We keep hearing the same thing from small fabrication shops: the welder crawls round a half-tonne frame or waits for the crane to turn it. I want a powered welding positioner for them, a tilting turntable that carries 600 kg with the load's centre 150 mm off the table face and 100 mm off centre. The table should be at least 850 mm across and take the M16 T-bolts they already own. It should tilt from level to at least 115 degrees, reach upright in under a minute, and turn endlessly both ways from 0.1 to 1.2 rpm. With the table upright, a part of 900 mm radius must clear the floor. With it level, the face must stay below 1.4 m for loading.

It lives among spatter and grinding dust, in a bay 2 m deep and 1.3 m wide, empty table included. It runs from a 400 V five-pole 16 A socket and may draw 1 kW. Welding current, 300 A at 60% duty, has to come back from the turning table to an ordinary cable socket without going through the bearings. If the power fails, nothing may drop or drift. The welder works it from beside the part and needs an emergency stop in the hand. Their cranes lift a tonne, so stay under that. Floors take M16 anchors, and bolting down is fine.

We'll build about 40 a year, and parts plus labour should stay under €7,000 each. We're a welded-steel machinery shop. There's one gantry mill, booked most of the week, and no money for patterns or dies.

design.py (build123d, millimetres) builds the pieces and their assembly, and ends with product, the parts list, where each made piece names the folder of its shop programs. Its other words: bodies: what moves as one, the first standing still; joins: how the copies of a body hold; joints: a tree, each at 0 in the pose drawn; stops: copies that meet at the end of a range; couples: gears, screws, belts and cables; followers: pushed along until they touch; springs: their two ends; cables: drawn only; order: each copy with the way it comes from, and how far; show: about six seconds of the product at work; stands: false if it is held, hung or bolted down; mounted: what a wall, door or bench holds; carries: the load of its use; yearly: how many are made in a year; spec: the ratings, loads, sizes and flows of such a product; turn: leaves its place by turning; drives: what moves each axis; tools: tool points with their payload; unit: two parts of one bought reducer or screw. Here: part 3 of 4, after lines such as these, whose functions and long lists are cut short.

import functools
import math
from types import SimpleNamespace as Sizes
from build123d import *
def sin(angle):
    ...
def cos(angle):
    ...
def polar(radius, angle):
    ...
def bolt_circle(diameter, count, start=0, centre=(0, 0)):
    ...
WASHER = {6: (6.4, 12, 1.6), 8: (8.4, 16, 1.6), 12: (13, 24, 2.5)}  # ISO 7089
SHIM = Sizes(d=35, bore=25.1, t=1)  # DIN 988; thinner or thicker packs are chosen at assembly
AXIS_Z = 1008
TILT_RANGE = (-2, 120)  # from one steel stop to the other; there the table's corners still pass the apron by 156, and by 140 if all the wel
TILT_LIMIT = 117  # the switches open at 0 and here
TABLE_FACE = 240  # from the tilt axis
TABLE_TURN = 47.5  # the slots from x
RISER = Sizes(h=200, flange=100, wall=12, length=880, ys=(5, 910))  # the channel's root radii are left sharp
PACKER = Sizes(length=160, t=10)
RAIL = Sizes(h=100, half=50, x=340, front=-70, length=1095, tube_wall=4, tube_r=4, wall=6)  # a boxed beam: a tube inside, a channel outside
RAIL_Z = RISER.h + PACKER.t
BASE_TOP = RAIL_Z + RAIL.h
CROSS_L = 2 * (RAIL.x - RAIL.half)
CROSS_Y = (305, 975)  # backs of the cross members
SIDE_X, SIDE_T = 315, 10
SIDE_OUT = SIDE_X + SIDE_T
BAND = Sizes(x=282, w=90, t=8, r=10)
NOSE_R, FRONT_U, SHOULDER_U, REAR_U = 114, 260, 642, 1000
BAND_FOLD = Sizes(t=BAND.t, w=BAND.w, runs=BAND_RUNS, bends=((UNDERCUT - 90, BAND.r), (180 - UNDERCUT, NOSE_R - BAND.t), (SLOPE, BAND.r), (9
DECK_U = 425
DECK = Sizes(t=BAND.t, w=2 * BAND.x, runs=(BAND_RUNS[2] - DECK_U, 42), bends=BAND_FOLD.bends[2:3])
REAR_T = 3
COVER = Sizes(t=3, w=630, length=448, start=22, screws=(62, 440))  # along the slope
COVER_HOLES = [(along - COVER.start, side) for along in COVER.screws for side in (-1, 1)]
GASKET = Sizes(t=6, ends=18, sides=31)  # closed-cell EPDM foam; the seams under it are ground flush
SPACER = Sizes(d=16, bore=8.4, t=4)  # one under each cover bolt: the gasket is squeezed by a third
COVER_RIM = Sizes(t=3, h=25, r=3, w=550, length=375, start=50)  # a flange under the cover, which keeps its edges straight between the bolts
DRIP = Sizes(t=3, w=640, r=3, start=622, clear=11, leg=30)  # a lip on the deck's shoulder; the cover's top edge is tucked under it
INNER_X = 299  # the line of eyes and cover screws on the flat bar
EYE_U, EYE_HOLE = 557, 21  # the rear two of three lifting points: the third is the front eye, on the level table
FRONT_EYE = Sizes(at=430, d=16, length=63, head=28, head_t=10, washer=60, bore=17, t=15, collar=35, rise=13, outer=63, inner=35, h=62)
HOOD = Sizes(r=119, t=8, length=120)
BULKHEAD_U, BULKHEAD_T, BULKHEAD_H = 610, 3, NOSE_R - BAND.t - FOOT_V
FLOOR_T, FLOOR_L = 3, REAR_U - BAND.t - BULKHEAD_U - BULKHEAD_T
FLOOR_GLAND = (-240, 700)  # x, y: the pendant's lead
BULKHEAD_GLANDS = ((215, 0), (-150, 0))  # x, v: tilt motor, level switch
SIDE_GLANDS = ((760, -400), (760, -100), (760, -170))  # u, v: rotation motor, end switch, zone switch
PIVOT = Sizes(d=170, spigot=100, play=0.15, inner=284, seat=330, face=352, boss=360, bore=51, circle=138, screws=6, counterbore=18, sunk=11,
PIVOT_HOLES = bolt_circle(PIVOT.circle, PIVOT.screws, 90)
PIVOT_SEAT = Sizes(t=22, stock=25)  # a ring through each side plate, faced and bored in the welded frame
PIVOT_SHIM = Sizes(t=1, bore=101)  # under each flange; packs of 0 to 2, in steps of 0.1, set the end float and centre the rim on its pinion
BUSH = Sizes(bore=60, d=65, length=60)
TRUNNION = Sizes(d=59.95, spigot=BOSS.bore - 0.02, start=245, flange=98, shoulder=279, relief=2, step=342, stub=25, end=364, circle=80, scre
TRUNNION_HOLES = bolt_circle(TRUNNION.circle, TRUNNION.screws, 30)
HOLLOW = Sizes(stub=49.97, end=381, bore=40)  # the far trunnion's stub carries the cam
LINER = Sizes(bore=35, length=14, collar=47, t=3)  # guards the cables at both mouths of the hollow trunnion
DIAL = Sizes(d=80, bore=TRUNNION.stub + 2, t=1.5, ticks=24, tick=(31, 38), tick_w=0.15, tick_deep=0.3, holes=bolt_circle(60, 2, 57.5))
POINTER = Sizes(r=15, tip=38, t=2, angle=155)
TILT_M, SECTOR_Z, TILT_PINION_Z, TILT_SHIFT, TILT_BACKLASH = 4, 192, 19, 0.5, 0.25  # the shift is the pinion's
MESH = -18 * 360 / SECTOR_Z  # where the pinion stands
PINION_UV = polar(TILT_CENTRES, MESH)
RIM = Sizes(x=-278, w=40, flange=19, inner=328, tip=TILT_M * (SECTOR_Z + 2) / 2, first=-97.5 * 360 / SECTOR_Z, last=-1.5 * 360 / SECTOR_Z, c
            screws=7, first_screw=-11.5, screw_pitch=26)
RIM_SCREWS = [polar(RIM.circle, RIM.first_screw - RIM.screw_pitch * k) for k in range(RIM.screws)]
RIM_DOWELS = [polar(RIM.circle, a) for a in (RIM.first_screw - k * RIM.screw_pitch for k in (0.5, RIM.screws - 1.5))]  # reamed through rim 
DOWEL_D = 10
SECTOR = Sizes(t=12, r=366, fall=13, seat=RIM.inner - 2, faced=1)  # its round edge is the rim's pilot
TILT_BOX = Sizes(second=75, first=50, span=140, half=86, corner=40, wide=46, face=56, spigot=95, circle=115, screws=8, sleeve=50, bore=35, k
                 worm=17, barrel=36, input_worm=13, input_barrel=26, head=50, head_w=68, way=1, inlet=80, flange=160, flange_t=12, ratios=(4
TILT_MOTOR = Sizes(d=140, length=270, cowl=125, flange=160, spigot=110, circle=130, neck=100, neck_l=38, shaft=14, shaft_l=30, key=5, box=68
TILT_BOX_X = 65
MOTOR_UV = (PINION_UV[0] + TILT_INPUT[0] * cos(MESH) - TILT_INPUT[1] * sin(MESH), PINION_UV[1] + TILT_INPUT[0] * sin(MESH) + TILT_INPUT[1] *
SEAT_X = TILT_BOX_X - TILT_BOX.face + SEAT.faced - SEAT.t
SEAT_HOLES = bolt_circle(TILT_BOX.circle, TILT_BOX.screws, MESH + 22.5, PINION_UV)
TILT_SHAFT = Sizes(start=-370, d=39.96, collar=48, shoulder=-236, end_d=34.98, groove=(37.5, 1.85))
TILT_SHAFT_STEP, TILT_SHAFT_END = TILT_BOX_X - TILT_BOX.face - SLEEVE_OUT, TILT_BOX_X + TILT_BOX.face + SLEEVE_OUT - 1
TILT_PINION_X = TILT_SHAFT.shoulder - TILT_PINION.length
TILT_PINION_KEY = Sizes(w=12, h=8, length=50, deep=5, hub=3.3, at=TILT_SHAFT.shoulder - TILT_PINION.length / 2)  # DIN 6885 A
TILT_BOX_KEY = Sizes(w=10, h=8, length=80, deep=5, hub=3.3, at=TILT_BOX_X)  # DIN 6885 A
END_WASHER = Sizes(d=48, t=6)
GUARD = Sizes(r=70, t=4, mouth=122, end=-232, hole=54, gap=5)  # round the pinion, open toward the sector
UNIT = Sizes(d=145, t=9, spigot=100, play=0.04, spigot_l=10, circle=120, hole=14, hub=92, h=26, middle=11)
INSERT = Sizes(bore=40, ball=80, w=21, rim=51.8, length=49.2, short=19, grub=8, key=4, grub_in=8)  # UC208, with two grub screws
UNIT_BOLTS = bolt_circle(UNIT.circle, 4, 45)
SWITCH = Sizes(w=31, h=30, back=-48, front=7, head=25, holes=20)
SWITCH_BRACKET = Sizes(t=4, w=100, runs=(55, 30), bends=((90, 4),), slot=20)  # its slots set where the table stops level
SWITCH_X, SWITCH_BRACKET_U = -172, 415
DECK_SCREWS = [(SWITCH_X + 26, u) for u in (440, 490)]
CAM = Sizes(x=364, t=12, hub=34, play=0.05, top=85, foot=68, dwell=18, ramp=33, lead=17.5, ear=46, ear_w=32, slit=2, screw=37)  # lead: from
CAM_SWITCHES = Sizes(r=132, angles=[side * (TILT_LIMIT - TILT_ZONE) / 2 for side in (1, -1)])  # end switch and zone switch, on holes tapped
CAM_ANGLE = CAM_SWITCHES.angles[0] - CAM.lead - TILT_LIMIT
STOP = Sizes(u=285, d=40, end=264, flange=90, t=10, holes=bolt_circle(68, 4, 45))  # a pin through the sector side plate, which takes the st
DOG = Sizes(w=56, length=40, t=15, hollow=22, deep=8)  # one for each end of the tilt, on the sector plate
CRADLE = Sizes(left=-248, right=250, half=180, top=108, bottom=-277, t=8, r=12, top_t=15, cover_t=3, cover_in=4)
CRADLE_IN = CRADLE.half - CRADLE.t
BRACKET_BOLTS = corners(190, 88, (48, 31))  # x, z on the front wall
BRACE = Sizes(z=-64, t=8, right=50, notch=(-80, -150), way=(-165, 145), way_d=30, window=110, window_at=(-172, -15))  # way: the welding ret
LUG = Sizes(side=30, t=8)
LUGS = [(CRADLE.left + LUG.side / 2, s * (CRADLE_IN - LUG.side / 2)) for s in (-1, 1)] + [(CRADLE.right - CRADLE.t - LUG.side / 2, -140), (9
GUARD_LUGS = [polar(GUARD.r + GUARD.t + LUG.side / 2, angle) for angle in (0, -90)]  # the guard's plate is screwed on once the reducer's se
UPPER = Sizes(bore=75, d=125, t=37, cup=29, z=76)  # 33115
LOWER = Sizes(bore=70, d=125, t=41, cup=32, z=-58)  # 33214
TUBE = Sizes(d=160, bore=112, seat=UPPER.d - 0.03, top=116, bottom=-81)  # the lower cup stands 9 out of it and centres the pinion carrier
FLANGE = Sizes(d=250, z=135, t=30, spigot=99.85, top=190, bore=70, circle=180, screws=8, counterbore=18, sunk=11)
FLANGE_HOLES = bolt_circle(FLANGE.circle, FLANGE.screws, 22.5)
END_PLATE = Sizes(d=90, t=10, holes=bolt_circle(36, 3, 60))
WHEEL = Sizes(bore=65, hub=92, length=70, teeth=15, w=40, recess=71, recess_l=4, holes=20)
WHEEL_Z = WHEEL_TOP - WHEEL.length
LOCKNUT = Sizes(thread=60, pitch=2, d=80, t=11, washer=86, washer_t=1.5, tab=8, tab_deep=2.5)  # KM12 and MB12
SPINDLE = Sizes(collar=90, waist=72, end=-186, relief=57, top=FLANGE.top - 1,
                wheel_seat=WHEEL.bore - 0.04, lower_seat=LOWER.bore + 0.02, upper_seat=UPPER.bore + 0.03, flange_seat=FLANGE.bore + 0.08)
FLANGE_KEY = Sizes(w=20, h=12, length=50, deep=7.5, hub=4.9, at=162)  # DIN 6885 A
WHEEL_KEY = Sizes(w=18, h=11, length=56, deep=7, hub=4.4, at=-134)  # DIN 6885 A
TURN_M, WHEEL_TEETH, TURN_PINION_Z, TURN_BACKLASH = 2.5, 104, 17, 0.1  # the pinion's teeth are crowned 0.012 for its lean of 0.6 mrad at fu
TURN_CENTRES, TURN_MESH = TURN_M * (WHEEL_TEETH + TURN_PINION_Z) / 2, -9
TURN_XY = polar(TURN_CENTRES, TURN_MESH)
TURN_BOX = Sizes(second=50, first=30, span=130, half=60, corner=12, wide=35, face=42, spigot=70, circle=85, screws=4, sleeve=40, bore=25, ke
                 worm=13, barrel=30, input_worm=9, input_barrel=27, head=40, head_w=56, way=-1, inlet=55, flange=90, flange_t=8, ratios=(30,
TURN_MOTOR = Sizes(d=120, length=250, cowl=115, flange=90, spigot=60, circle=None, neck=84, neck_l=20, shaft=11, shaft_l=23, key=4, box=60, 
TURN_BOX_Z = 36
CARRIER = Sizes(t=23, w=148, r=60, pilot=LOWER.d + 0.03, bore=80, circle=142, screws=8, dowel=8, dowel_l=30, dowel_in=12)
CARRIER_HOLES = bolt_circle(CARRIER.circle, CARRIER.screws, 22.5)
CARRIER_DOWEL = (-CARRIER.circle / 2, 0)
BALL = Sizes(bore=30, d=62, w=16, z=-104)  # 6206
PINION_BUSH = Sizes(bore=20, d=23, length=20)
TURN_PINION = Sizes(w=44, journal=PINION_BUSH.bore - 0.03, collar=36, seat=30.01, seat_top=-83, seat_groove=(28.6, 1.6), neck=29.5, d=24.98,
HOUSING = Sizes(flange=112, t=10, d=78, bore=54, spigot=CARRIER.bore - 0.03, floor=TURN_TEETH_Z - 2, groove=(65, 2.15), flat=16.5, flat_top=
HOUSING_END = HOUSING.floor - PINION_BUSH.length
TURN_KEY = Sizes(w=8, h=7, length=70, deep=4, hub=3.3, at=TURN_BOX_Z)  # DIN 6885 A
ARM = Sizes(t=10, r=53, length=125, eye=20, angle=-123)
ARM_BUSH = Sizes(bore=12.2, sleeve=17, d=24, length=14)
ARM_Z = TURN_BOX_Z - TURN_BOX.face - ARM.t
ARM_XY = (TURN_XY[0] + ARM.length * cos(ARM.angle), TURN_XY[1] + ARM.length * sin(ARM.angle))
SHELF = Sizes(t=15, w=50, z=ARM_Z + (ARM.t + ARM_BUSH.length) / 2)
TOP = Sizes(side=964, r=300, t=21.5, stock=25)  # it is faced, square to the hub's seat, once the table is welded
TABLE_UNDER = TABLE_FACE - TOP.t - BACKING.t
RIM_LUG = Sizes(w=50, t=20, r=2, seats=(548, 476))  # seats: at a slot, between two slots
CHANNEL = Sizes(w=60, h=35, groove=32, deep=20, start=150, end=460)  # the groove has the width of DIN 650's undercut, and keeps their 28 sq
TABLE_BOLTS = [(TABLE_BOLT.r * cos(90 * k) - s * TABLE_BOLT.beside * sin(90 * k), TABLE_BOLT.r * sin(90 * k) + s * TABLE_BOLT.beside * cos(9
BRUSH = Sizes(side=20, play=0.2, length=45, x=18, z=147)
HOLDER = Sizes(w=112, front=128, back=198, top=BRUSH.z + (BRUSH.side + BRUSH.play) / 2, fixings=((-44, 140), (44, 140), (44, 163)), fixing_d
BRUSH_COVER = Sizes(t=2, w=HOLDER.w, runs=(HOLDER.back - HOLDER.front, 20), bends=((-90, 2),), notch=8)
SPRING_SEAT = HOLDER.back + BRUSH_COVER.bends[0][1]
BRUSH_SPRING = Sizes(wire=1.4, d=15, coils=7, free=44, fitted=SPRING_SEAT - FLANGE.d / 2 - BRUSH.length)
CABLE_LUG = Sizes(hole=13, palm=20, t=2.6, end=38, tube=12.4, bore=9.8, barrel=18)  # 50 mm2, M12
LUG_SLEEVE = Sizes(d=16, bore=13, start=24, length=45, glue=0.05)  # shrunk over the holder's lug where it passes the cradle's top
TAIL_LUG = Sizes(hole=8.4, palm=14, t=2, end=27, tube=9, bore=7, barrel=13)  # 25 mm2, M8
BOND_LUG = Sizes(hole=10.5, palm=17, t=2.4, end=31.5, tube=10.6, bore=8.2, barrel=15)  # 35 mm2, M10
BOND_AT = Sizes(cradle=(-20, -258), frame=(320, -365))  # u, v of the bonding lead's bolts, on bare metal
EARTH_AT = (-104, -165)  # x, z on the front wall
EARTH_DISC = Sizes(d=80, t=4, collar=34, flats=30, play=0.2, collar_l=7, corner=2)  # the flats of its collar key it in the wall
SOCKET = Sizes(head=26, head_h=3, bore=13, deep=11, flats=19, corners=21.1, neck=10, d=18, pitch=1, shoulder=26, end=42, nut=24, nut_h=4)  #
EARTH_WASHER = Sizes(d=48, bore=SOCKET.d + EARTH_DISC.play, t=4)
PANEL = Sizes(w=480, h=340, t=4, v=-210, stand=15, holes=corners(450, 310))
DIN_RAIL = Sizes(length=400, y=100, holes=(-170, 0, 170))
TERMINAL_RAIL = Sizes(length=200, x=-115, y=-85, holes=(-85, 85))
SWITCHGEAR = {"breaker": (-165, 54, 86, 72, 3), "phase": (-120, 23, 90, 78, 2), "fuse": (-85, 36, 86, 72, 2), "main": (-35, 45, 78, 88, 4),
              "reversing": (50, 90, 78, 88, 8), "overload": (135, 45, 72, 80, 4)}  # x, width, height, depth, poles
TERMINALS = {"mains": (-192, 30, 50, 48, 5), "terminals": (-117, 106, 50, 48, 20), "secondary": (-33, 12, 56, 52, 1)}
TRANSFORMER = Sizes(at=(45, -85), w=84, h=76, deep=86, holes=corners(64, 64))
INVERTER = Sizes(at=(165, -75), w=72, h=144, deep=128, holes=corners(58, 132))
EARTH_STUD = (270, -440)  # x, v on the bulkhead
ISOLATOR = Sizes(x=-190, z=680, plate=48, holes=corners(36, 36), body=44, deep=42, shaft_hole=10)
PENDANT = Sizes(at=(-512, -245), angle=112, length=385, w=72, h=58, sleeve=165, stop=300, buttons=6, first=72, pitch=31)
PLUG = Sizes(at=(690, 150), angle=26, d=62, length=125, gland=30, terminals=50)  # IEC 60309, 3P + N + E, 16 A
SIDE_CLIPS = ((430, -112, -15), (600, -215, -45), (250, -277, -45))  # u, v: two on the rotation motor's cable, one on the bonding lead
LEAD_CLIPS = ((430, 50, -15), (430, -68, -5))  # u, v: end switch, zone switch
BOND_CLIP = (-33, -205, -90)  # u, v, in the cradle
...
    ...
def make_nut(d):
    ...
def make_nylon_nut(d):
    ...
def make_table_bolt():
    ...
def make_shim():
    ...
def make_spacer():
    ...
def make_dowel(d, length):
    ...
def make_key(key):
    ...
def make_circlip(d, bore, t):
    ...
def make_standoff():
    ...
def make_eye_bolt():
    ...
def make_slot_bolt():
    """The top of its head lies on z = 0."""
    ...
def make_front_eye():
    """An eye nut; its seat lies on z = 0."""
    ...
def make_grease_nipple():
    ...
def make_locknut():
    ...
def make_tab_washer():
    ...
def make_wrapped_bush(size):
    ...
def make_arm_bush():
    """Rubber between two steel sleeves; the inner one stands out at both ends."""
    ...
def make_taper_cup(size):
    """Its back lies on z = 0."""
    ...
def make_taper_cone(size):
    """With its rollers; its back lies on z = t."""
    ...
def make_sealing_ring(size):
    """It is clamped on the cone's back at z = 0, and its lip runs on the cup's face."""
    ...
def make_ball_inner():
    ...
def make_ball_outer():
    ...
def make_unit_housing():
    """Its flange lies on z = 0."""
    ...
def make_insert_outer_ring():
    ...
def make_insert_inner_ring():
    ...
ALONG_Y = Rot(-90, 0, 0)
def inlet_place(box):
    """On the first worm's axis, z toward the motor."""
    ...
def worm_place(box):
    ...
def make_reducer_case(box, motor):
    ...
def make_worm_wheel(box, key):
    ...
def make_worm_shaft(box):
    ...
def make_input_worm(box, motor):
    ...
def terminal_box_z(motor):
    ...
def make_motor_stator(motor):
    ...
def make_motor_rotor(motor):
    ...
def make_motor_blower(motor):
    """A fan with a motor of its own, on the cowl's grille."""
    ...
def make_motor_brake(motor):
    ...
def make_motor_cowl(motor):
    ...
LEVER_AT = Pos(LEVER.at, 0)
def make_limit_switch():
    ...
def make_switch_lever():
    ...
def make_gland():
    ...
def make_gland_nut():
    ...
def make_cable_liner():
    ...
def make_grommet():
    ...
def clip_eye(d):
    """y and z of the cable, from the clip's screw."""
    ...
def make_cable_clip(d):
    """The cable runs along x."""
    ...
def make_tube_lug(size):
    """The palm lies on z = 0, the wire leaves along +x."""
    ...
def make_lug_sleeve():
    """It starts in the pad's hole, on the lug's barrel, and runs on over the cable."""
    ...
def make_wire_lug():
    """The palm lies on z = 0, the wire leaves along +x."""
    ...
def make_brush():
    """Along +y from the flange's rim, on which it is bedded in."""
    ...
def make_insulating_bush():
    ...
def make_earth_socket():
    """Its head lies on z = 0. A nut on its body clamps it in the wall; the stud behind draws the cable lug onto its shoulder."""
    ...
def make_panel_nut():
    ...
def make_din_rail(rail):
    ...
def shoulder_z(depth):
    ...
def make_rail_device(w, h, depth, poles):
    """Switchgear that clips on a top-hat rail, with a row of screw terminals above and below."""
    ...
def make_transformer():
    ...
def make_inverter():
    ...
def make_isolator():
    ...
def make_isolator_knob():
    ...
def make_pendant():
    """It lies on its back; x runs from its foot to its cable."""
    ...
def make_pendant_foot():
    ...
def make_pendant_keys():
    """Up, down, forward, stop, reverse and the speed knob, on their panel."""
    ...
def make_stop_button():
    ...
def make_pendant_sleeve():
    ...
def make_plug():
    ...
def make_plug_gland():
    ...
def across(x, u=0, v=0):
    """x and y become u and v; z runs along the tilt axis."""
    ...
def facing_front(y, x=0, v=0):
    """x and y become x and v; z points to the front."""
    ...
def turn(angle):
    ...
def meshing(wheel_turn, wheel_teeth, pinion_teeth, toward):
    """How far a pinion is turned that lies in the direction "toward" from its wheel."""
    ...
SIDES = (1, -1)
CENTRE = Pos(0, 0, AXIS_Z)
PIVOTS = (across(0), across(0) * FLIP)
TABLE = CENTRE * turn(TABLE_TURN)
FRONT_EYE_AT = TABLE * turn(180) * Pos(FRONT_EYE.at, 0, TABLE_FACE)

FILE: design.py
BANDS = [spot((x, FRONT_U, BASE_TOP), (0, 0, 1), (0, 1, 0)) for x in (BAND.x, -BAND.x - BAND.w)]
COVER_AT = spot((0, FRONT_U, BASE_TOP), (0, 0, 1), (0, 1, 0)) * legs(BAND_FOLD)[3] * FLIP * Pos(COVER.start, 0, SPACER.t)
COVER_RIMS = [COVER_AT * Pos(COVER_RIM.start - COVER.start + COVER_RIM.length / 2, 0) * turn(180 * k) * spot((COVER_RIM.t - COVER_RIM.length / 2, -COVER_RIM.w / 2, 0), (1, 0, 0), (0, 1, 0)) for k in range(2)]
REAR_AT = spot((BAND.x, REAR_U, BASE_TOP), (0, 0, 1), (0, -1, 0))
TILT_BOX_AT = across(TILT_BOX_X, *PINION_UV) * turn(MESH)
TILT_MOTOR_AT = TILT_BOX_AT * inlet_place(TILT_BOX) * Pos(0, 0, TILT_BOX.inlet) * Rot(0, 180, 0)
TILT_SHAFT_AT = across(0, *PINION_UV) * turn(meshing(0, SECTOR_Z, TILT_PINION_Z, MESH))
UNIT_AT = across(-SIDE_OUT, *PINION_UV) * FLIP
TURN_BOX_AT = CENTRE * Pos(*TURN_XY, TURN_BOX_Z)
TURN_MOTOR_AT = TURN_BOX_AT * Pos(TURN_BOX.second - TURN_BOX.first, TURN_BOX.span, -TURN_BOX.inlet) * turn(90)
CARRIER_AT = CENTRE * turn(TURN_MESH)
HOUSING_AT = CARRIER_AT * Pos(TURN_CENTRES, 0)
ARM_AT = CENTRE * Pos(*TURN_XY, ARM_Z) * turn(ARM.angle)
ARM_BOLT_AT = CENTRE * Pos(*ARM_XY, SHELF.z - ARM_BUSH.length) * FLIP
TURN_SHAFT_AT = CENTRE * Pos(*TURN_XY) * turn(meshing(TABLE_TURN, WHEEL_TEETH, TURN_PINION_Z, TURN_MESH))
SWITCHES = (spot((SWITCH_X, LEVEL_SWITCH_UV[0], AXIS_Z + LEVEL_SWITCH_UV[1]), (0, -1, 0), (-1, 0, 0)),
            *[across(-SIDE_OUT, *polar(CAM_SWITCHES.r, angle)) * turn(angle + 180) * FLIP for angle in CAM_SWITCHES.angles])  # level, end, zone
DECK_SCREW_PLACES = [Pos(x, u, AXIS_Z + NOSE_R - DECK.t - SWITCH_BRACKET.t) * FLIP for x, u in DECK_SCREWS]
CAM_AT = across(-CAM.x - CAM.t) * turn(CAM_ANGLE)
CAM_SCREW_AT = CAM_AT * spot((-CAM.screw, CAM.ear_w / 2, CAM.t / 2), (1, 0, 0), (0, 1, 0))
STOP_AT = across(0, STOP.u) * FLIP
DOG_PLACES = [across(CRADLE.left - SECTOR.t - DOG.t) * turn(-end) * Pos(STOP.u, 0) * turn(180 * k) for k, end in enumerate(TILT_RANGE)]
EARTH_SOCKET_AT = facing_front(-CRADLE.half, *EARTH_AT)
EARTH_NUT_AT = facing_front(-CRADLE_IN + EARTH_WASHER.t, *EARTH_AT) * Rot(0, 180, 0)
EARTH_LUG_AT = EARTH_SOCKET_AT * Pos(0, 0, EARTH_DISC.t - SOCKET.shoulder) * Rot(0, 180, 0)
BOND_SEATS = (across(CRADLE.left, *BOND_AT.cradle) * turn(90), across(-SIDE_OUT, *BOND_AT.frame) * turn(135) * FLIP)
PANEL_AT = spot((0, BULKHEAD_U + BULKHEAD_T + PANEL.stand + PANEL.t, AXIS_Z + PANEL.v), (-1, 0, 0), (0, 1, 0))
EARTH_STUD_AT = spot((EARTH_STUD[0], BULKHEAD_U + BULKHEAD_T, AXIS_Z + EARTH_STUD[1]), (-1, 0, 0), (0, 1, 0))
ISOLATOR_PLACE = REAR_AT * Pos(*ISOLATOR_AT)
GLANDS = [(REAR_AT * Pos(*MAINS_AT) * FLIP, REAR_T), (Pos(*FLOOR_GLAND, BASE_TOP) * FLIP, FLOOR_T), *[(facing_front(BULKHEAD_U, x, v), BULKHEAD_T) for x, v in BULKHEAD_GLANDS],
          *[(across(-SIDE_OUT, u, v) * FLIP, SIDE_T) for u, v in SIDE_GLANDS]]
SIDE_CLIP_PLACES, LEAD_CLIP_PLACES = [[across(-SIDE_OUT, u, v) * turn(heading) * FLIP for u, v, heading in clips] for clips in (SIDE_CLIPS, LEAD_CLIPS)]
BOND_CLIP_AT, *RETURN_CLIP_PLACES = [across(CRADLE.left, u, v) * turn(heading) for u, v, heading in (BOND_CLIP, *RETURN_CLIPS)]
MOTOR_CLIP_AT = CENTRE * Pos(*MOTOR_CLIP[:2], CRADLE.top - CRADLE.top_t) * turn(MOTOR_CLIP[2]) * FLIP
PENDANT_AT = Pos(*PENDANT.at) * turn(PENDANT.angle)
PLUG_AT = Pos(*PLUG.at, PLUG.d / 2) * turn(PLUG.angle) * Rot(0, 90, 0)


def on_rail(name):
    return PANEL_AT * (Pos(SWITCHGEAR[name][0], DIN_RAIL.y) if name in SWITCHGEAR else Pos(TERMINALS[name][0], TERMINAL_RAIL.y))


def on_guard(start):
    return across(-SIDE_X, *PINION_UV) * turn(MESH + 180 + start) * spot((GUARD.r + GUARD.t, 0, 0), (0, -1, 0), (-1, 0, 0))


if __name__ == "__main__":
    riser, packer, rail_tube, rail_channel, rail_cap, cross_member = make_riser(), make_packer(), make_rail_tube(), make_rail_channel(), make_rail_cap(), make_cross_member()

    eye_block, eye, pivot_flange, bush, thrust_washer, boss = make_eye_block(), make_eye_bolt(), make_pivot_flange(), make_wrapped_bush(BUSH), make_thrust_washer(), make_cradle_boss()
    cover_lug, rim_lug, slot_channel, spring, brush = make_cover_lug(), make_rim_lug(), make_slot_channel(), make_brush_spring(), make_brush()
    gland, gland_nut, standoff, dog, switch, lever = make_gland(), make_gland_nut(), make_standoff(), make_stop_dog(), make_limit_switch(), make_switch_lever()
    cable_clip, return_clip, lead_clip = make_cable_clip(CLIP.cable), make_cable_clip(CLIP.earth), make_cable_clip(CLIP.lead)
    pivot_seat, pivot_shim, cover_rim, spacer = make_pivot_seat(), make_pivot_shim(), make_cover_rim(), make_spacer()
    dowel, insulator, bond_lug = make_dowel(DOWEL_D, 30), make_insulating_bush(), make_tube_lug(BOND_LUG)
    washer_6, washer_8, washer_12, nut_6, nylon_nut_6 = make_washer(6), make_washer(8), make_washer(12), make_nut(6), make_nylon_nut(6)
    cable_lug, tail_lug, liner, table_bolt = make_tube_lug(CABLE_LUG), make_tube_lug(TAIL_LUG), make_cable_liner(), make_table_bolt()
    assembly = Compound(children=[
        *[spot((-RISER.length / 2, y, RISER.h / 2), (0, 0, -1), (1, 0, 0)) * riser for y in RISER.ys],  # Riser
        *[Pos(s * (RISER.length - PACKER.length) / 2, y + RISER.flange / 2, RISER.h) * packer for y in RISER.ys for s in SIDES],  # Packer
        *[spot((s * (RAIL.x - RAIL.half / 2), RAIL.front, RAIL_Z + RAIL.h / 2), (0, 0, 1), (0, 1, 0)) * rail_tube for s in SIDES],  # Rail tube
        *[spot((s * RAIL.x, RAIL.front, RAIL_Z + RAIL.h / 2), (0, 0, s), (0, 1, 0)) * rail_channel for s in SIDES],  # Rail channel
        *[spot((s * RAIL.x, RAIL.front, RAIL_Z + RAIL.h / 2), (1, 0, 0), (0, -1, 0)) * rail_cap for s in SIDES],  # Rail cap
        *[spot((-CROSS_L / 2, y, RAIL_Z + RAIL.h / 2), (0, 0, s), (1, 0, 0)) * cross_member for y, s in zip(CROSS_Y, SIDES)],  # Cross member
        across(SIDE_X) * make_motor_side_plate(),  # Motor side plate-1
        across(-SIDE_OUT) * make_sector_side_plate(),  # Sector side plate-1
        BANDS[0] * make_motor_side_band(),  # Motor side band-1
        BANDS[1] * make_sector_side_band(),  # Sector side band-1
        spot((-BAND.x, FRONT_U, BASE_TOP), (0, 0, 1), (0, 1, 0)) * make_apron(),  # Apron-1
        spot((-BAND.x, DECK_U, AXIS_Z + NOSE_R), (0, 1, 0), (0, 0, -1)) * make_deck(),  # Deck-1
        REAR_AT * make_rear_panel(),  # Rear panel-1
        facing_front(BULKHEAD_U + BULKHEAD_T) * make_bulkhead(),  # Bulkhead-1
        Pos(0, BULKHEAD_U + BULKHEAD_T, BASE_TOP) * make_floor_plate(),  # Floor plate-1
        across(SEAT_X) * make_gearbox_seat(),  # Gearbox seat-1
        on_guard(-GUARD.mouth / 2) * make_pinion_guard(),  # Pinion guard-1
        on_guard(GUARD.mouth / 2) * make_guard_bridge(),  # Guard bridge-1
        across(GUARD.end, *PINION_UV) * make_guard_plate(),  # Guard plate-1
        *[across(GUARD.end + GUARD.t, *PINION_UV) * Pos(*lug) * make_button_screw(6, 12) for lug in GUARD_LUGS],  # Guard screw
        *[Pos(s * INNER_X, EYE_U, AXIS_Z + NOSE_R - BAND.t) * turn(90 - 90 * s) * eye_block for s in SIDES],  # Eye block
        *[Pos(s * INNER_X, EYE_U, AXIS_Z + NOSE_R) * turn(90) * eye for s in SIDES],  # Lifting eye
        spot((SIDE_OUT, MOTOR_UV[0] - HOOD.r - HOOD.t, AXIS_Z + MOTOR_UV[1]), (0, 0, 1), (0, 1, 0)) * make_motor_hood(),  # Motor hood-1
        spot((DRIP.w / 2, DRIP.start, AXIS_Z + NOSE_R), (0, 1, 0)) * make_drip_lip(),  # Drip lip-1
        COVER_AT * make_slope_cover(),  # Slope cover-1
        *[place * cover_rim for place in COVER_RIMS],  # Cover rim
        COVER_AT * Pos(0, 0, -GASKET.t) * make_cover_gasket(),  # Cover gasket-1
        *[COVER_AT * Pos(along, s * INNER_X, -SPACER.t) * spacer for along, s in COVER_HOLES],  # Cover spacer
        *[COVER_AT * Pos(along, s * INNER_X, COVER.t) * washer_8 for along, s in COVER_HOLES],  # Cover washer
        *[COVER_AT * Pos(along, s * INNER_X, COVER.t + WASHER[8][2]) * make_hex_bolt(8, 20) for along, s in COVER_HOLES],  # Cover bolt

        *[place * Pos(0, 0, PIVOT.seat - PIVOT_SHIM.t - PIVOT_SEAT.t) * pivot_seat for place in PIVOTS],  # Pivot seat
        *[place * Pos(0, 0, PIVOT.seat - PIVOT_SHIM.t) * pivot_shim for place in PIVOTS],  # Pivot shim
        *[place * pivot_flange for place in PIVOTS],  # Pivot flange
        *[place * Pos(0, 0, PIVOT.inner) * bush for place in PIVOTS],  # Pivot bush
        *[place * Pos(x, y, PIVOT.face - PIVOT.sunk) * make_cap_screw(10, 30) for place in PIVOTS for x, y in PIVOT_HOLES],  # Pivot screw
        *[place * Pos(0, 0, TRUNNION.shoulder) * thrust_washer for place in PIVOTS],  # Thrust washer
        PIVOTS[0] * make_trunnion(),  # Trunnion-1
        PIVOTS[1] * make_hollow_trunnion(),  # Hollow trunnion-1
        *[PIVOTS[1] * place * liner for place in (Pos(0, 0, HOLLOW.end), Pos(0, 0, TRUNNION.start) * FLIP)],  # Cable liner
        *[place * Pos(x, y, TRUNNION.shoulder - TRUNNION.sunk) * make_cap_screw(8, 25) for place in PIVOTS for x, y in TRUNNION_HOLES],  # Trunnion screw
        across(PIVOT.boss) * make_dial(),  # Dial-1
        *[across(PIVOT.boss + DIAL.t, u, v) * make_button_screw(3, 6) for u, v in DIAL.holes],  # Dial screw
        across(TRUNNION.end) * turn(POINTER.angle) * make_pointer(),  # Pointer-1
        across(TRUNNION.end + POINTER.t) * make_button_screw(6, 12),  # Pointer screw-1

        TILT_BOX_AT * make_reducer_case(TILT_BOX, TILT_MOTOR),  # Tilt reducer case-1
        TILT_SHAFT_AT * Pos(0, 0, TILT_BOX_X) * make_worm_wheel(TILT_BOX, TILT_BOX_KEY),  # Tilt worm wheel-1
        TILT_BOX_AT * worm_place(TILT_BOX) * make_worm_shaft(TILT_BOX),  # Tilt worm shaft-1
        TILT_BOX_AT * inlet_place(TILT_BOX) * turn(180) * make_input_worm(TILT_BOX, TILT_MOTOR),  # Tilt input worm-1
        *[across(SEAT_X, u, v) * FLIP * make_cap_screw(8, 20) for u, v in SEAT_HOLES],  # Reducer screw
        TILT_MOTOR_AT * make_motor_stator(TILT_MOTOR),  # Tilt motor stator-1
        TILT_MOTOR_AT * make_motor_rotor(TILT_MOTOR),  # Tilt motor rotor-1
        TILT_MOTOR_AT * make_motor_brake(TILT_MOTOR),  # Tilt motor brake-1
        TILT_MOTOR_AT * turn(MESH) * make_motor_cowl(TILT_MOTOR),  # Tilt motor cowl-1
        *[TILT_MOTOR_AT * Pos(x, y, -10) * FLIP * make_hex_bolt(8, 20) for x, y in bolt_circle(TILT_MOTOR.circle, 4, 45)],  # Motor bolt
        TILT_SHAFT_AT * make_tilt_shaft(),  # Tilt shaft-1
        TILT_SHAFT_AT * Pos(0, 0, TILT_PINION_X) * make_tilt_pinion(),  # Tilt pinion-1
        TILT_SHAFT_AT * key_place(TILT_PINION_KEY, TILT_SHAFT.d) * make_key(TILT_PINION_KEY),  # Tilt pinion key-1
        TILT_SHAFT_AT * key_place(TILT_BOX_KEY, TILT_SHAFT.end_d) * make_key(TILT_BOX_KEY),  # Tilt reducer key-1
        TILT_SHAFT_AT * Pos(0, 0, TILT_PINION_X - 1.8) * make_circlip(47, TILT_SHAFT.groove[0], 1.75),  # Tilt pinion circlip-1
        TILT_SHAFT_AT * Pos(0, 0, TILT_SHAFT_END + 1) * make_shaft_end_washer(),  # Shaft end washer-1
        TILT_SHAFT_AT * Pos(0, 0, TILT_SHAFT_END + 1 + END_WASHER.t) * make_cap_screw(12, 25),  # Shaft end screw-1
        UNIT_AT * make_unit_housing(),  # Shaft bearing housing-1
        UNIT_AT * Pos(0, 0, UNIT.middle) * make_insert_outer_ring(),  # Shaft bearing outer ring-1
        UNIT_AT * Pos(0, 0, UNIT.middle - INSERT.short) * make_insert_inner_ring(),  # Shaft bearing inner ring-1
        *[UNIT_AT * Pos(x, y, UNIT.t) * washer_12 for x, y in UNIT_BOLTS],  # Shaft bearing washer
        *[UNIT_AT * Pos(x, y, UNIT.t + WASHER[12][2]) * make_hex_bolt(12, 25) for x, y in UNIT_BOLTS],  # Shaft bearing bolt

        spot((SWITCH_X, SWITCH_BRACKET_END, AXIS_Z + SWITCH_BRACKET_V), (0, 0, 1), (1, 0, 0)) * make_switch_bracket(),  # Switch bracket-1
        *[place * washer_6 for place in DECK_SCREW_PLACES],  # Deck washer
        *[place * Pos(0, 0, WASHER[6][2]) * nylon_nut_6 for place in DECK_SCREW_PLACES],  # Deck nut
        *[Pos(x, u, AXIS_Z + NOSE_R) * make_button_screw(6, 25) for x, u in DECK_SCREWS],  # Deck screw
        SWITCHES[0] * switch,  # Level switch-1
        SWITCHES[0] * LEVER_AT * lever,  # Level switch lever-1
        *[place * switch for place in SWITCHES[1:]],  # Limit switch
        *[place * LEVER_AT * lever for place in SWITCHES[1:]],  # Limit switch lever
        *[place * Pos(0, s * SWITCH.holes / 2, SWITCH.h) * make_cap_screw(4, 35) for place in SWITCHES for s in SIDES],  # Switch screw
        CAM_AT * make_limit_cam(),  # Limit cam-1
        CAM_SCREW_AT * make_cap_screw(6, 30),  # Cam screw-1
        STOP_AT * make_stop_pin(),  # Stop pin-1
        *[STOP_AT * Pos(x, y, SIDE_OUT + STOP.t) * make_cap_screw(10, 20) for x, y in STOP.holes],  # Stop screw

        spot((CRADLE.left, -CRADLE.half, AXIS_Z + CRADLE.top), (1, 0, 0), (0, 1, 0)) * make_cradle_front(),  # Cradle front-1
        spot((CRADLE.left, CRADLE.half, AXIS_Z + CRADLE.bottom), (1, 0, 0), (0, -1, 0)) * make_cradle_rear(),  # Cradle rear-1
        CENTRE * Pos(0, 0, CRADLE.top - CRADLE.top_t) * make_cradle_top(),  # Cradle top-1
        across(CRADLE.left - SECTOR.t) * make_sector_plate(),  # Sector plate-1
        CENTRE * Pos(0, 0, BRACE.z) * make_tube_brace(),  # Tube brace-1
        CENTRE * Pos(*BRACE.way, BRACE.z) * make_grommet(),  # Grommet-1
        CARRIER_AT * make_bearing_tube(),  # Bearing tube-1
        *[place * boss for place in PIVOTS],  # Cradle boss
        *[place * cover_lug for place in (*[CENTRE * Pos(x, y, CRADLE.bottom) for x, y in LUGS], *[across(GUARD.end - LUG.t, *PINION_UV) * Pos(*lug) for lug in GUARD_LUGS])],  # Cover lug
        *[place * dog for place in DOG_PLACES],  # Stop dog
        CENTRE * STRIKER_AT * make_striker(),  # Striker-1
        across(RIM.x) * make_toothed_rim(),  # Toothed rim-1
        *[across(CRADLE.left, u, v) * make_cap_screw(10, 30) for u, v in RIM_SCREWS],  # Rim screw
        *[across(RIM.x, u, v) * dowel for u, v in RIM_DOWELS],  # Rim dowel
        CENTRE * Pos(0, 0, CRADLE.bottom - CRADLE.cover_t) * make_cradle_cover(),  # Cradle cover-1
        *[CENTRE * Pos(x, y, CRADLE.bottom - CRADLE.cover_t) * FLIP * make_button_screw(6, 12) for x, y in LUGS],  # Cradle cover screw

        facing_front(BACK_Y) * make_bracket_back(),  # Bracket back-1
        CENTRE * Pos(*ARM_XY, SHELF.z) * make_bracket_shelf(),  # Bracket shelf-1
        *[facing_front(-CRADLE.half, x, z) * washer_12 for x, z in BRACKET_BOLTS],  # Bracket washer
        *[facing_front(-CRADLE.half - WASHER[12][2], x, z) * make_hex_bolt(12, 25) for x, z in BRACKET_BOLTS],  # Bracket bolt
        TURN_BOX_AT * make_reducer_case(TURN_BOX, TURN_MOTOR),  # Turn reducer case-1
        TURN_SHAFT_AT * Pos(0, 0, TURN_BOX_Z) * make_worm_wheel(TURN_BOX, TURN_KEY),  # Turn worm wheel-1
        TURN_BOX_AT * worm_place(TURN_BOX) * make_worm_shaft(TURN_BOX),  # Turn worm shaft-1
        TURN_BOX_AT * inlet_place(TURN_BOX) * turn(-90) * make_input_worm(TURN_BOX, TURN_MOTOR),  # Turn input worm-1
        TURN_MOTOR_AT * make_motor_stator(TURN_MOTOR),  # Turn motor stator-1
        TURN_MOTOR_AT * make_motor_rotor(TURN_MOTOR),  # Turn motor rotor-1
        TURN_MOTOR_AT * make_motor_brake(TURN_MOTOR),  # Turn motor brake-1
        TURN_MOTOR_AT * make_motor_cowl(TURN_MOTOR),  # Turn motor cowl-1
        TURN_MOTOR_AT * make_motor_blower(TURN_MOTOR),  # Turn motor fan-1
        ARM_AT * make_torque_arm(),  # Torque arm-1
        *[ARM_AT * Pos(x, y) * FLIP * make_cap_screw(8, 20) for x, y in ARM_HOLES],  # Arm screw
        ARM_AT * Pos(ARM.length, 0) * make_arm_bush(),  # Arm bush-1
        ARM_BOLT_AT * make_cap_screw(12, 30),  # Arm bolt-1
        CARRIER_AT * Pos(0, 0, SPIGOT_END) * make_pinion_carrier(),  # Pinion carrier-1
        *[CARRIER_AT * Pos(x, y, SPIGOT_END) * FLIP * make_cap_screw(8, 35) for x, y in CARRIER_HOLES],  # Carrier screw
        CARRIER_AT * Pos(*CARRIER_DOWEL, TUBE.bottom + CARRIER.dowel_in - CARRIER.dowel_l) * make_dowel(CARRIER.dowel, CARRIER.dowel_l),  # Carrier dowel-1
        HOUSING_AT * make_pinion_housing(),  # Pinion housing-1
        *[HOUSING_AT * Pos(x, y, HOUSING_TOP) * make_cap_screw(8, 25) for x, y in HOUSING.holes],  # Housing screw
        HOUSING_AT * Pos(0, 0, HOUSING_END) * make_wrapped_bush(PINION_BUSH),  # Pinion bush-1
        HOUSING_AT * Pos(0, 0, BALL.z) * make_ball_outer(),  # Pinion bearing outer ring-1
        HOUSING_AT * Pos(0, 0, BALL.z) * make_ball_inner(),  # Pinion bearing inner ring-1
        HOUSING_AT * Pos(0, 0, HOUSING_CLIP_Z + 0.05) * make_circlip(HOUSING.groove[0], 55, 2),  # Housing circlip-1
        TURN_SHAFT_AT * Pos(0, 0, HOUSING_CLIP_Z + 0.05) * make_circlip(36, TURN_PINION.seat_groove[0], 1.5),  # Pinion bearing circlip-1
        TURN_SHAFT_AT * make_turn_pinion(),  # Turn pinion-1
        TURN_SHAFT_AT * key_place(TURN_KEY, TURN_PINION.d) * make_key(TURN_KEY),  # Turn pinion key-1
        TURN_SHAFT_AT * Pos(0, 0, TURN_CLIP_Z - SHIM.t) * make_shim(),  # Turn pinion shim-1
        TURN_SHAFT_AT * Pos(0, 0, TURN_CLIP_Z + 0.05) * make_circlip(30, TURN_PINION.groove[0], 1.2),  # Turn pinion circlip-1

        CENTRE * Pos(0, 0, UPPER.z) * make_taper_cup(UPPER),  # Upper bearing cup-1
        TABLE * Pos(0, 0, UPPER.z) * make_taper_cone(UPPER),  # Upper bearing cone-1
        TABLE * Pos(0, 0, UPPER.z + UPPER.t) * make_sealing_ring(UPPER),  # Upper sealing ring-1
        CENTRE * Pos(0, 0, LOWER.z) * FLIP * make_taper_cup(LOWER),  # Lower bearing cup-1
        TABLE * Pos(0, 0, LOWER.z) * FLIP * make_taper_cone(LOWER),  # Lower bearing cone-1
        TABLE * Pos(0, 0, LOWER.z - LOWER.t) * FLIP * make_sealing_ring(LOWER),  # Lower sealing ring-1
        TABLE * make_spindle(),  # Spindle-1
        TABLE * Pos(0, 0, SPINDLE.end) * FLIP * make_grease_nipple(),  # Grease nipple-1
        TABLE * Pos(0, 0, WHEEL_Z) * make_turn_wheel(),  # Turn wheel-1
        TABLE * key_place(WHEEL_KEY, WHEEL.bore) * make_key(WHEEL_KEY),  # Wheel key-1
        TABLE * Pos(0, 0, WHEEL_Z) * FLIP * make_tab_washer(),  # Tab washer-1
        TABLE * Pos(0, 0, WHEEL_Z - LOCKNUT.washer_t) * FLIP * make_locknut(),  # Locknut-1
        TABLE * make_spindle_flange(),  # Spindle flange-1
        TABLE * key_place(FLANGE_KEY, FLANGE.bore) * make_key(FLANGE_KEY),  # Flange key-1
        TABLE * Pos(0, 0, FLANGE.top) * make_end_plate(),  # End plate-1
        *[TABLE * Pos(x, y, FLANGE.top + END_PLATE.t) * make_cap_screw(10, 25) for x, y in END_PLATE.holes],  # End plate screw
        TABLE * make_table_hub(),  # Table hub-1
        *[TABLE * Pos(x, y, FLANGE.z + FLANGE.sunk) * FLIP * make_cap_screw(10, 35) for x, y in FLANGE_HOLES],  # Hub bolt
        TABLE * Pos(0, 0, TABLE_UNDER) * make_backing_plate(),  # Backing plate-1
        TABLE * Pos(0, 0, TABLE_FACE - TOP.t) * make_table_top(),  # Table top-1
        *[TABLE * place * Pos(RIM_LUG.t / 2, 0, TABLE_UNDER) * rim_lug for place in RIM_LUGS],  # Rim lug
        *[TABLE * turn(90 * k) * spot((CHANNEL.start, 0, TABLE_UNDER - CHANNEL.h), (0, 1, 0), (1, 0, 0)) * slot_channel for k in range(4)],  # Slot channel
        *[TABLE * Pos(x, y, TABLE_UNDER) * FLIP * table_bolt for x, y in TABLE_BOLTS],  # Table bolt
        FRONT_EYE_AT * Pos(0, 0, TABLE_UNDER - TABLE_FACE) * make_slot_bolt(),  # Slot bolt-1
        FRONT_EYE_AT * make_eye_washer(),  # Eye washer-1
        FRONT_EYE_AT * Pos(0, 0, FRONT_EYE.t) * make_front_eye(),  # Front eye-1

        CENTRE * Pos(0, 0, CRADLE.top) * make_brush_pad(),  # Brush pad-1
        CENTRE * make_brush_holder(),  # Brush holder-1
        *[CENTRE * Pos(x, y, HOLDER.top - HOLDER.sunk) * insulator for x, y in HOLDER.fixings],  # Insulating bush
        *[CENTRE * Pos(x, y, HOLDER.top - HOLDER.sunk + SLEEVE.collar) * washer_6 for x, y in HOLDER.fixings],  # Holder washer
        *[CENTRE * Pos(x, y, HOLDER.top - HOLDER.sunk + SLEEVE.collar + WASHER[6][2]) * make_cap_screw(6, 50) for x, y in HOLDER.fixings],  # Holder screw
        *[CENTRE * Pos(s * BRUSH.x, 0, BRUSH.z) * Rot(0, 90 - 90 * s, 0) * brush for s in SIDES],  # Earth brush
        *[CENTRE * Pos(s * BRUSH.x, SPRING_SEAT - BRUSH_SPRING.fitted, BRUSH.z) * ALONG_Y * spring for s in SIDES],  # Brush spring
        CENTRE * Pos(BRUSH_COVER.w / 2, HOLDER.front, HOLDER.top) * turn(90) * make_brush_cover(),  # Brush cover-1
        *[CENTRE * Pos(0, y, HOLDER.top + BRUSH_COVER.t) * make_button_screw(5, 10) for y in HOLDER.cover_ys],  # Brush cover screw
        *[place * cable_lug for place in (CENTRE * LUG_SEAT, EARTH_LUG_AT)],  # Cable lug
        CENTRE * LUG_SEAT * spot((LUG_SLEEVE.start, 0, CABLE_LUG.tube / 2), (0, 1, 0), (1, 0, 0)) * make_lug_sleeve(),  # Lug sleeve-1
        CENTRE * LUG_SEAT * Pos(0, 0, CABLE_LUG.t) * make_hex_bolt(12, 16),  # Holder lug bolt-1
        *[CENTRE * place * tail_lug for place in TAIL_SEATS],  # Brush lug
        *[CENTRE * place * Pos(0, 0, TAIL_LUG.t) * make_cap_screw(8, 12) for place in TAIL_SEATS],  # Brush lug bolt
        EARTH_SOCKET_AT * make_earth_disc(),  # Earth disc-1
        EARTH_SOCKET_AT * Pos(0, 0, EARTH_DISC.t) * make_earth_socket(),  # Earth socket-1
        EARTH_NUT_AT * Pos(0, 0, -EARTH_WASHER.t) * make_earth_washer(),  # Earth washer-1
        EARTH_NUT_AT * make_panel_nut(),  # Panel nut-1
        EARTH_LUG_AT * Pos(0, 0, CABLE_LUG.t) * make_nut(12),  # Socket nut-1
        *[place * bond_lug for place in BOND_SEATS],  # Bonding lug
        *[place * Pos(0, 0, BOND_LUG.t) * make_cap_screw(10, 16) for place in BOND_SEATS],  # Bonding bolt

        *[PANEL_AT * Pos(x, y, -PANEL.t - PANEL.stand) * standoff for x, y in PANEL.holes],  # Standoff
        *[facing_front(BULKHEAD_U, x, v) * nut_6 for x, v in (*STANDOFFS, EARTH_STUD)],  # Bulkhead nut
        PANEL_AT * Pos(0, 0, -PANEL.t) * make_mounting_plate(),  # Mounting plate-1
        *[PANEL_AT * Pos(x, y) * make_button_screw(6, 10) for x, y in PANEL.holes],  # Panel screw
        PANEL_AT * Pos(0, DIN_RAIL.y) * make_din_rail(DIN_RAIL),  # Switchgear rail-1
        PANEL_AT * Pos(TERMINAL_RAIL.x, TERMINAL_RAIL.y) * make_din_rail(TERMINAL_RAIL),  # Terminal rail-1

        *[PANEL_AT * Pos(x, y, HAT.t) * make_button_screw(4, 6) for x, y in RAIL_SCREWS],  # Rail screw
        on_rail("breaker") * make_rail_device(*SWITCHGEAR["breaker"][1:]),  # Circuit breaker-1
        on_rail("phase") * make_rail_device(*SWITCHGEAR["phase"][1:]),  # Phase relay-1
        on_rail("fuse") * make_rail_device(*SWITCHGEAR["fuse"][1:]),  # Control fuse-1
        on_rail("main") * make_rail_device(*SWITCHGEAR["main"][1:]),  # Contactor-1
        on_rail("reversing") * make_rail_device(*SWITCHGEAR["reversing"][1:]),  # Reversing contactor-1
        on_rail("overload") * make_rail_device(*SWITCHGEAR["overload"][1:]),  # Overload relay-1
        on_rail("terminals") * make_rail_device(*TERMINALS["terminals"][1:]),  # Terminal row-1
        on_rail("mains") * make_rail_device(*TERMINALS["mains"][1:]),  # Mains terminals-1
        on_rail("secondary") * make_rail_device(*TERMINALS["secondary"][1:]),  # Secondary fuse-1
        PANEL_AT * Pos(*TRANSFORMER.at) * make_transformer(),  # Transformer-1
        PANEL_AT * Pos(*INVERTER.at) * make_inverter(),  # Inverter-1
        *[PANEL_AT * Pos(x, y, FOOT_T) * make_button_screw(4, 8) for x, y in DEVICE_SCREWS],  # Device screw
        EARTH_STUD_AT * make_wire_lug(),  # Protective earth lug-1
        EARTH_STUD_AT * Pos(0, 0, WIRE_LUG.t) * make_hex_bolt(6, 12),  # Protective earth stud-1
        ISOLATOR_PLACE * Pos(0, 0, REAR_T) * make_isolator(),  # Isolator-1
        ISOLATOR_PLACE * FLIP * make_isolator_knob(),  # Isolator knob-1
        *[ISOLATOR_PLACE * FLIP * Pos(x, y, 4) * make_button_screw(4, 16) for x, y in ISOLATOR.holes],  # Isolator screw
        *[place * gland for place, t in GLANDS],  # Cable gland
        *[place * Pos(0, 0, -t) * FLIP * gland_nut for place, t in GLANDS],  # Gland nut
        *[place * cable_clip for place in (BOND_CLIP_AT, MOTOR_CLIP_AT, *SIDE_CLIP_PLACES)],  # Cable clip
        *[place * return_clip for place in RETURN_CLIP_PLACES],  # Return clip
        *[place * lead_clip for place in LEAD_CLIP_PLACES],  # Lead clip
        *[place * Pos(0, 0, CLIP.t) * make_button_screw(5, 10) for place in (BOND_CLIP_AT, MOTOR_CLIP_AT, *RETURN_CLIP_PLACES, *SIDE_CLIP_PLACES, *LEAD_CLIP_PLACES)],  # Clip screw

        PENDANT_AT * make_pendant(),  # Pendant-1
        PENDANT_AT * make_pendant_foot(),  # Pendant foot-1
        PENDANT_AT * Pos(PENDANT.first + (PENDANT.buttons - 1) * PENDANT.pitch / 2, 0, PENDANT.h - BUTTON_WELL) * make_pendant_keys(),  # Pendant keys-1
        PENDANT_AT * Pos(PENDANT.stop, 0, PENDANT.h) * make_stop_button(),  # Emergency stop-1
        PENDANT_AT * Pos(PENDANT.length, 0, PENDANT.h / 2) * Rot(0, 90, 0) * make_pendant_sleeve(),  # Pendant sleeve-1
        PLUG_AT * Pos(0, 0, PLUG.gland) * make_plug(),  # Mains plug-1
        PLUG_AT * make_plug_gland(),  # Plug gland-1
    ])


# ================================================================ Cables
def way(body, *points, on=Location()):
    """Points of a cable on one body; a point may be followed by its direction."""
    return [(body, (on * Pos(p[:3])).position, (on * Pos(p[3:])).position - on.position if len(p) > 3 else None) for p in points]


def cable(d, finish, *ways):
    points = [p for part in ways for p in part]
    through = []
    for k, (body, here, heading) in enumerate(points):
        if heading is None:
            heading = sum(((b[1] - a[1]).normalized() for a, b in zip(points[max(k - 1, 0):k + 1], points[max(k - 1, 0) + 1:k + 2])), Vector())
        through.append([body, [round(v, 1) for v in here], [round(v, 3) for v in heading.normalized()]])
    return {"d": d, "finish": finish, "through": through}


def gland_way(k, inward=True):
    place, t = GLANDS[k]
    points = way("frame", *[(0, 0, z, 0, 0, -1 if inward else 1) for z in (GLAND.h + 2, -GLAND.length - 2)], on=place)
    return points if inward else points[::-1]


def coil(centre, radii, start, turns, d, stretch=1, angle=0):
    """Loose turns of a lead on the floor."""
    count = round(abs(turns) * 6)
    points = []
    for k in range(count + 1):
        a, share = start + math.copysign(60 * k, turns), k / count
        r = radii[0] + (radii[1] - radii[0]) * (0.5 - 0.5 * cos(540 * share))
        s = math.copysign(1, turns)
        points.append((stretch * r * cos(a), r * sin(a), d / 2 + 1 + 2.2 * d * share, -s * stretch * sin(a), s * cos(a), 0))
    return way("frame", *points, on=Pos(*centre) * turn(angle))


def terminal(name, side, dx=0):
    """Where a wire meets a device on the mounting plate: side is 1 above, -1 below."""
    if name in SWITCHGEAR:
        x, w, h, depth, poles = SWITCHGEAR[name]
        return (x + dx, DIN_RAIL.y + side * h / 2, shoulder_z(depth) - 10, side)
    if name in TERMINALS:
        x, w, h, depth, poles = TERMINALS[name]
        return (x + dx, TERMINAL_RAIL.y + side * h / 2, shoulder_z(depth) - 10, side)
    unit, half, z = {"transformer": (TRANSFORMER, TRANSFORMER.h / 2, 40), "inverter": (INVERTER, INVERTER.h / 2 - 12, 80)}[name]
    return (unit.at[0] + dx, unit.at[1] + side * half, z, side)


def leave(end):
    x, y, z, side = end
    return way("frame", (x, y, z, 0, side, 0), on=PANEL_AT)


def reach(end):
    x, y, z, side = end
    return way("frame", (x, y, z, 0, -side, 0), on=PANEL_AT)


def wire(a, b, *between, d=5, finish="black plastic"):
    return cable(d, finish, leave(a), way("frame", *between, on=PANEL_AT), reach(b))


def loop(a, b, rise, lift=0, **words):
    """A wire between two terminals that face the same way."""
    y = (max if a[3] > 0 else min)(a[1], b[1]) + a[3] * rise
    return wire(a, b, ((a[0] + b[0]) / 2, y, (a[2] + b[2]) / 2 + lift, math.copysign(1, b[0] - a[0]), 0, 0), **words)


def clip_way(body, place, d, heading=1):
    return way(body, (0, *clip_eye(d), heading, 0, 0), on=place)


def trunnion_way(angle):
    """Inward through the hollow trunnion; the two cables lie straight and untwisted at half tilt."""
    return [*way("frame", (-HOLLOW.end - LINER.t, *polar(ABREAST, angle + TILT_LIMIT / 2), 1, 0, 0), on=CENTRE), *way("cradle", (LINER.t - TRUNNION.start, *polar(ABREAST, angle), 1, 0, 0), on=CENTRE)]


def switch_way(k):
    return way("frame", (SWITCH.back - 16, 0, SWITCH.h / 2, 1, 0, 0), on=SWITCHES[k])


ABREAST = 8  # from the tilt axis to each of the two cables in the hollow trunnion
CONTROL, EARTH_GREEN = "red plastic", "#9db82e plastic"
TILT_TERMINALS = way("frame", (-TILT_MOTOR.box / 2, TILT_MOTOR.box_top - 16, terminal_box_z(TILT_MOTOR), 1, 0, 0), on=TILT_MOTOR_AT)
TURN_TERMINALS = way("cradle", (0, TURN_MOTOR.box_top - 15, terminal_box_z(TURN_MOTOR) + TURN_MOTOR.box / 2, 0, 0, -1), on=TURN_MOTOR_AT)

# Supply: 400 V, three phases and earth, 16 A plug, 5 x 1.5 mm2 lead -> mains terminals -> isolator -> 6 A breaker -> phase relay, control fuse, main contactor.
# Earth: mains terminals -> the stud on the bulkhead, which holds nothing else; both motors' earth cores go to the earthed terminal rail.
# A 35 mm2 lead through the hollow trunnion bonds the cradle to the frame, so that stray welding current keeps out of the pivots and the motor's earth core.
# Control rail: 24 V AC, 2.6 A: time-lag 0.5 A control fuses -> 63 VA transformer -> T 2.5 A secondary fuse -> terminal row. A short in the pendant's lead draws 7 times that, and blows it.
# Its 0 V is linked to the mains terminals' earth; buttons, limit switches and stop all lie on the fused side, so an earth fault blows the fuse and can't bridge them.
# Tilt motor, 1.1 A (4.5 A starting): main contactor -> reversing contactor (9 A) -> overload relay -> 7 x 1.5 mm2 through the bulkhead.
# Tilt brake, 400 V, 0.1 A: two cores of that cable, switched by the fourth poles of the reversing contactor, so that it closes at once.
# Tilt coils: 24 V -> up or down button, while it is held -> that way's limit switch -> the other half's NC contact -> coil -> the overload relay's NC contact 95-96 -> 0 V.
# The two halves of the reversing contactor also bar each other by a rocker, and so do the two buttons.
# Rotation motor, 0.8 A: vector inverter (1.5 A, 5 to 93 Hz) -> screened 12 x 0.75 mm2 through the hollow trunnion, where it twists with the tilt.
# That cable and the bonding lead are torsion cables (180 degrees a metre each way), gripped by clips on frame and cradle with 0.8 m free between: they twist 76 degrees a metre each way.
# That cable also takes its brake (from the inverter's relay), its fan (400 V, 0.05 A, from the control fuse, on with the isolator) and its thermistor, which trips the inverter.
# Pendant, 12 x 0.75 mm2, to the terminal row; forward, stop, reverse and the speed knob go on to the inverter.
# The emergency stop and the phase relay lie in the main contactor's coil circuit: it cuts both drives, and both brakes close.
# Level, end and zone switch, 2 x 0.75 mm2 each, to the terminal row.
# The zone switch's NC contact lies in the hold line of the inverter's three-wire control: beyond 92 degrees of tilt a latched rotation stops, and the table turns only while forward or reverse is held.
# Welding return: table -> hub -> spindle flange -> two brushes -> their 25 mm2 braids -> holder -> 50 mm2 cable -> socket; holder and socket are insulated from the cradle.
CABLES = [
    cable(12, "dark grey rubber", way("frame", (0, 0, PLUG.gland + PLUG.terminals, 0, 0, -1), (0, 0, -10, 0, 0, -1), on=PLUG_AT), coil((728, 130), (148, 186), 200, 4.5, 12),
          way("frame", (715, 345, 30), (660, 475, 7), (570, 685, 7), (505, 900, 7), (440, 1040, 12), (150, 1040, 90), (-70, 1055, 280), (-115, 1065, 440)), gland_way(0),
          way("frame", (0, 860, 520), (170, 720, 600)), reach(terminal("mains", -1, 6))),
    cable(11, "#cfc8a0 rubber", way("frame", *[(PENDANT.length + on, 0, PENDANT.h / 2, 1, 0, 0) for on in (0, PENDANT.sleeve)], on=PENDANT_AT), way("frame", (-765, 325, 14)),
          coil((-650, 0), (155, 188), 30, 3, 11, 2.05, 108), way("frame", (-900, 300, 34), (-830, 470, 12), (-640, 510, 7), (-480, 540, 7), (-330, 640, 60), (*FLOOR_GLAND, BASE_TOP - 110, 0, 0, 1)), gland_way(1),
          way("frame", (100, -250, 50), on=PANEL_AT), reach(terminal("terminals", -1, 30))),
    cable(8, "black plastic", leave(terminal("mains", 1)), way("frame", (-185, -10, 80), (0, -40, 200), (185, -175, 320), on=PANEL_AT),
          way("frame", (-ISOLATOR.body / 2, 0, REAR_T + ISOLATOR.deep - 12, 1, 0, 0), on=ISOLATOR_PLACE)),
    cable(8, "black plastic", way("frame", (ISOLATOR.body / 2, 0, REAR_T + ISOLATOR.deep - 12, 1, 0, 0), on=ISOLATOR_PLACE), way("frame", (120, -20, 230), (-100, 150, 130), (-165, 178, 70), on=PANEL_AT), reach(terminal("breaker", 1))),
    loop(terminal("breaker", -1, 16), terminal("phase", -1), 18, d=4),
    loop(terminal("breaker", -1), terminal("fuse", -1), 30, d=4),
    loop(terminal("breaker", -1, -16), terminal("main", -1, -12), 42),
    loop(terminal("main", 1, 6), terminal("reversing", 1, -28), 24),
    loop(terminal("reversing", -1, 16), terminal("overload", -1, -6), 26),
    loop(terminal("reversing", 1, 38), terminal("overload", 1, -17), 16, d=4),  # the tilt brake's cores
    wire(terminal("main", 1, -6), terminal("inverter", 1), (60, 180, 60, 1, 0, 0), (190, 110, 75, 0, -1, 0)),
    wire(terminal("fuse", 1, 6), terminal("transformer", 1), (-70, 165, 80, 0, 0, 1), (-30, 80, 115, 0, -1, 0), d=4),
    wire(terminal("fuse", 1, -6), terminal("inverter", 1, 24), (-70, 190, 95, 1, 0, 0), (150, 190, 100, 1, 0, 0), (205, 110, 95, 0, -1, 0), d=4),  # the rotation motor's fan
    loop(terminal("transformer", -1, -14), terminal("secondary", -1), 20, d=3, finish=CONTROL),  # 24 V, to its fuse
    loop(terminal("secondary", 1), terminal("terminals", 1, 49), 17, -10, d=3, finish=CONTROL),  # and on from it
    loop(terminal("transformer", -1, 6), terminal("terminals", -1, 44), 32, d=3, finish=CONTROL),  # 0 V
    loop(terminal("terminals", 1, -49), terminal("mains", 1, -12), 19, -10, d=3, finish=EARTH_GREEN),  # 0 V to earth
    loop(terminal("inverter", -1, -20), terminal("terminals", -1, 18), 44, d=5, finish=CONTROL),
    wire(terminal("terminals", 1, 24), terminal("reversing", -1, -38), d=3, finish=CONTROL),  # up coil
    wire(terminal("terminals", 1, 33), terminal("reversing", -1, 4), (-20, -5, 70, 1, 0.3, 0), d=3, finish=CONTROL),  # down coil
    loop(terminal("reversing", -1, 38), terminal("overload", -1, -17), 12, d=3, finish=CONTROL),  # both coils' return, to contact 95
    wire(terminal("terminals", 1, 42), terminal("overload", -1, 17), (-20, -20, 85, 1, 0.2, 0), (110, 12, 60, 1, 0.3, 0), d=3, finish=CONTROL),  # from contact 96 to 0 V
    wire(terminal("terminals", 1, 14), terminal("main", -1, 8), d=3, finish=CONTROL),
    wire(terminal("terminals", 1, 0), terminal("phase", -1, 6), d=3, finish=CONTROL),
    cable(4, EARTH_GREEN, leave(terminal("mains", -1, -12)), way("frame", (-200, -190, 15), on=PANEL_AT), way("frame", (WIRE_LUG.length - 6, 0, WIRE_LUG.tube / 2, -1, 0, 0), on=EARTH_STUD_AT)),
    cable(12, "grey rubber", leave(terminal("overload", 1)), way("frame", (60, 195, 70), (-120, 210, 70), on=PANEL_AT), gland_way(2, False), TILT_TERMINALS),
    cable(7, "grey rubber", leave(terminal("terminals", 1, -18)), way("frame", (-100, 20, 20, 1, 0, 0), (180, 24, 20, 1, 0, 0), (216, 90, 20, 0, 1, 0), (200, 195, 45), (160, 210, 40), on=PANEL_AT), gland_way(3, False),
          switch_way(0)),
    cable(7, "grey rubber", leave(terminal("terminals", 1, -38)), way("frame", (-110, 32, 29, 1, 0, 0), (170, 34, 30, 1, 0, 0), (235, 80, 90), on=PANEL_AT), gland_way(5, False),
          way("frame", (-394, 718, 926)), clip_way("frame", LEAD_CLIP_PLACES[0], CLIP.lead, -1), way("frame", (-335, 270, 1070, 0, -1, 0)), switch_way(1)),
    cable(7, "grey rubber", leave(terminal("terminals", 1, -28)), way("frame", (-100, 8, 42, 1, 0, 0), (150, 12, 44, 1, 0, 0), (230, 30, 95), on=PANEL_AT), gland_way(6, False),
          way("frame", (-394, 718, 852)), clip_way("frame", LEAD_CLIP_PLACES[1], CLIP.lead, -1), switch_way(2)),
    cable(11, "#e07a1f rubber", leave(terminal("inverter", -1, 18)), way("frame", (215, -186, 102), on=PANEL_AT), gland_way(4, False), way("frame", (-410, 715, 655, 0, -1, 1)),
          *[clip_way("frame", place, CLIP.cable, -1) for place in SIDE_CLIP_PLACES[1::-1]], way("frame", (-395, 250, -80), (-478, 108, -28), (-453, 30, -2), on=CENTRE),
          trunnion_way(20), clip_way("cradle", MOTOR_CLIP_AT, CLIP.cable), way("cradle", (30, 128, 70), on=CENTRE), TURN_TERMINALS),
    cable(11, EARTH_GREEN, way("frame", (BOND_LUG.end - 2, 0, BOND_LUG.tube / 2, 1, 0, 0), on=BOND_SEATS[1]), clip_way("frame", SIDE_CLIP_PLACES[2], CLIP.cable, -1),
          way("frame", (-392, 136, -184), (-472, 61, -95), (-452, 17, -34), on=CENTRE), trunnion_way(200), way("cradle", (-196, -10, -22, 1, 0, -1), (-177, -15, -68, 0, 0, -1), on=CENTRE),
          clip_way("cradle", BOND_CLIP_AT, CLIP.cable), way("cradle", (BOND_LUG.end - 2, 0, BOND_LUG.tube / 2, -1, 0, 0), on=BOND_SEATS[0])),
    cable(13, "black rubber", way("cradle", *[(CABLE_LUG.end + on, 0, CABLE_LUG.tube / 2, 1, 0, 0) for on in (-2, 30)], on=CENTRE * LUG_SEAT),
          way("cradle", (*BRACE.way, BRACE.z + BRACE.t / 2, 0, 0, -1), (-193, 127, -118), on=CENTRE), *[clip_way("cradle", place, CLIP.earth) for place in RETURN_CLIP_PLACES],
          way("cradle", (CABLE_LUG.end - 2, 0, CABLE_LUG.tube / 2, -1, 0, 0), on=EARTH_LUG_AT)),
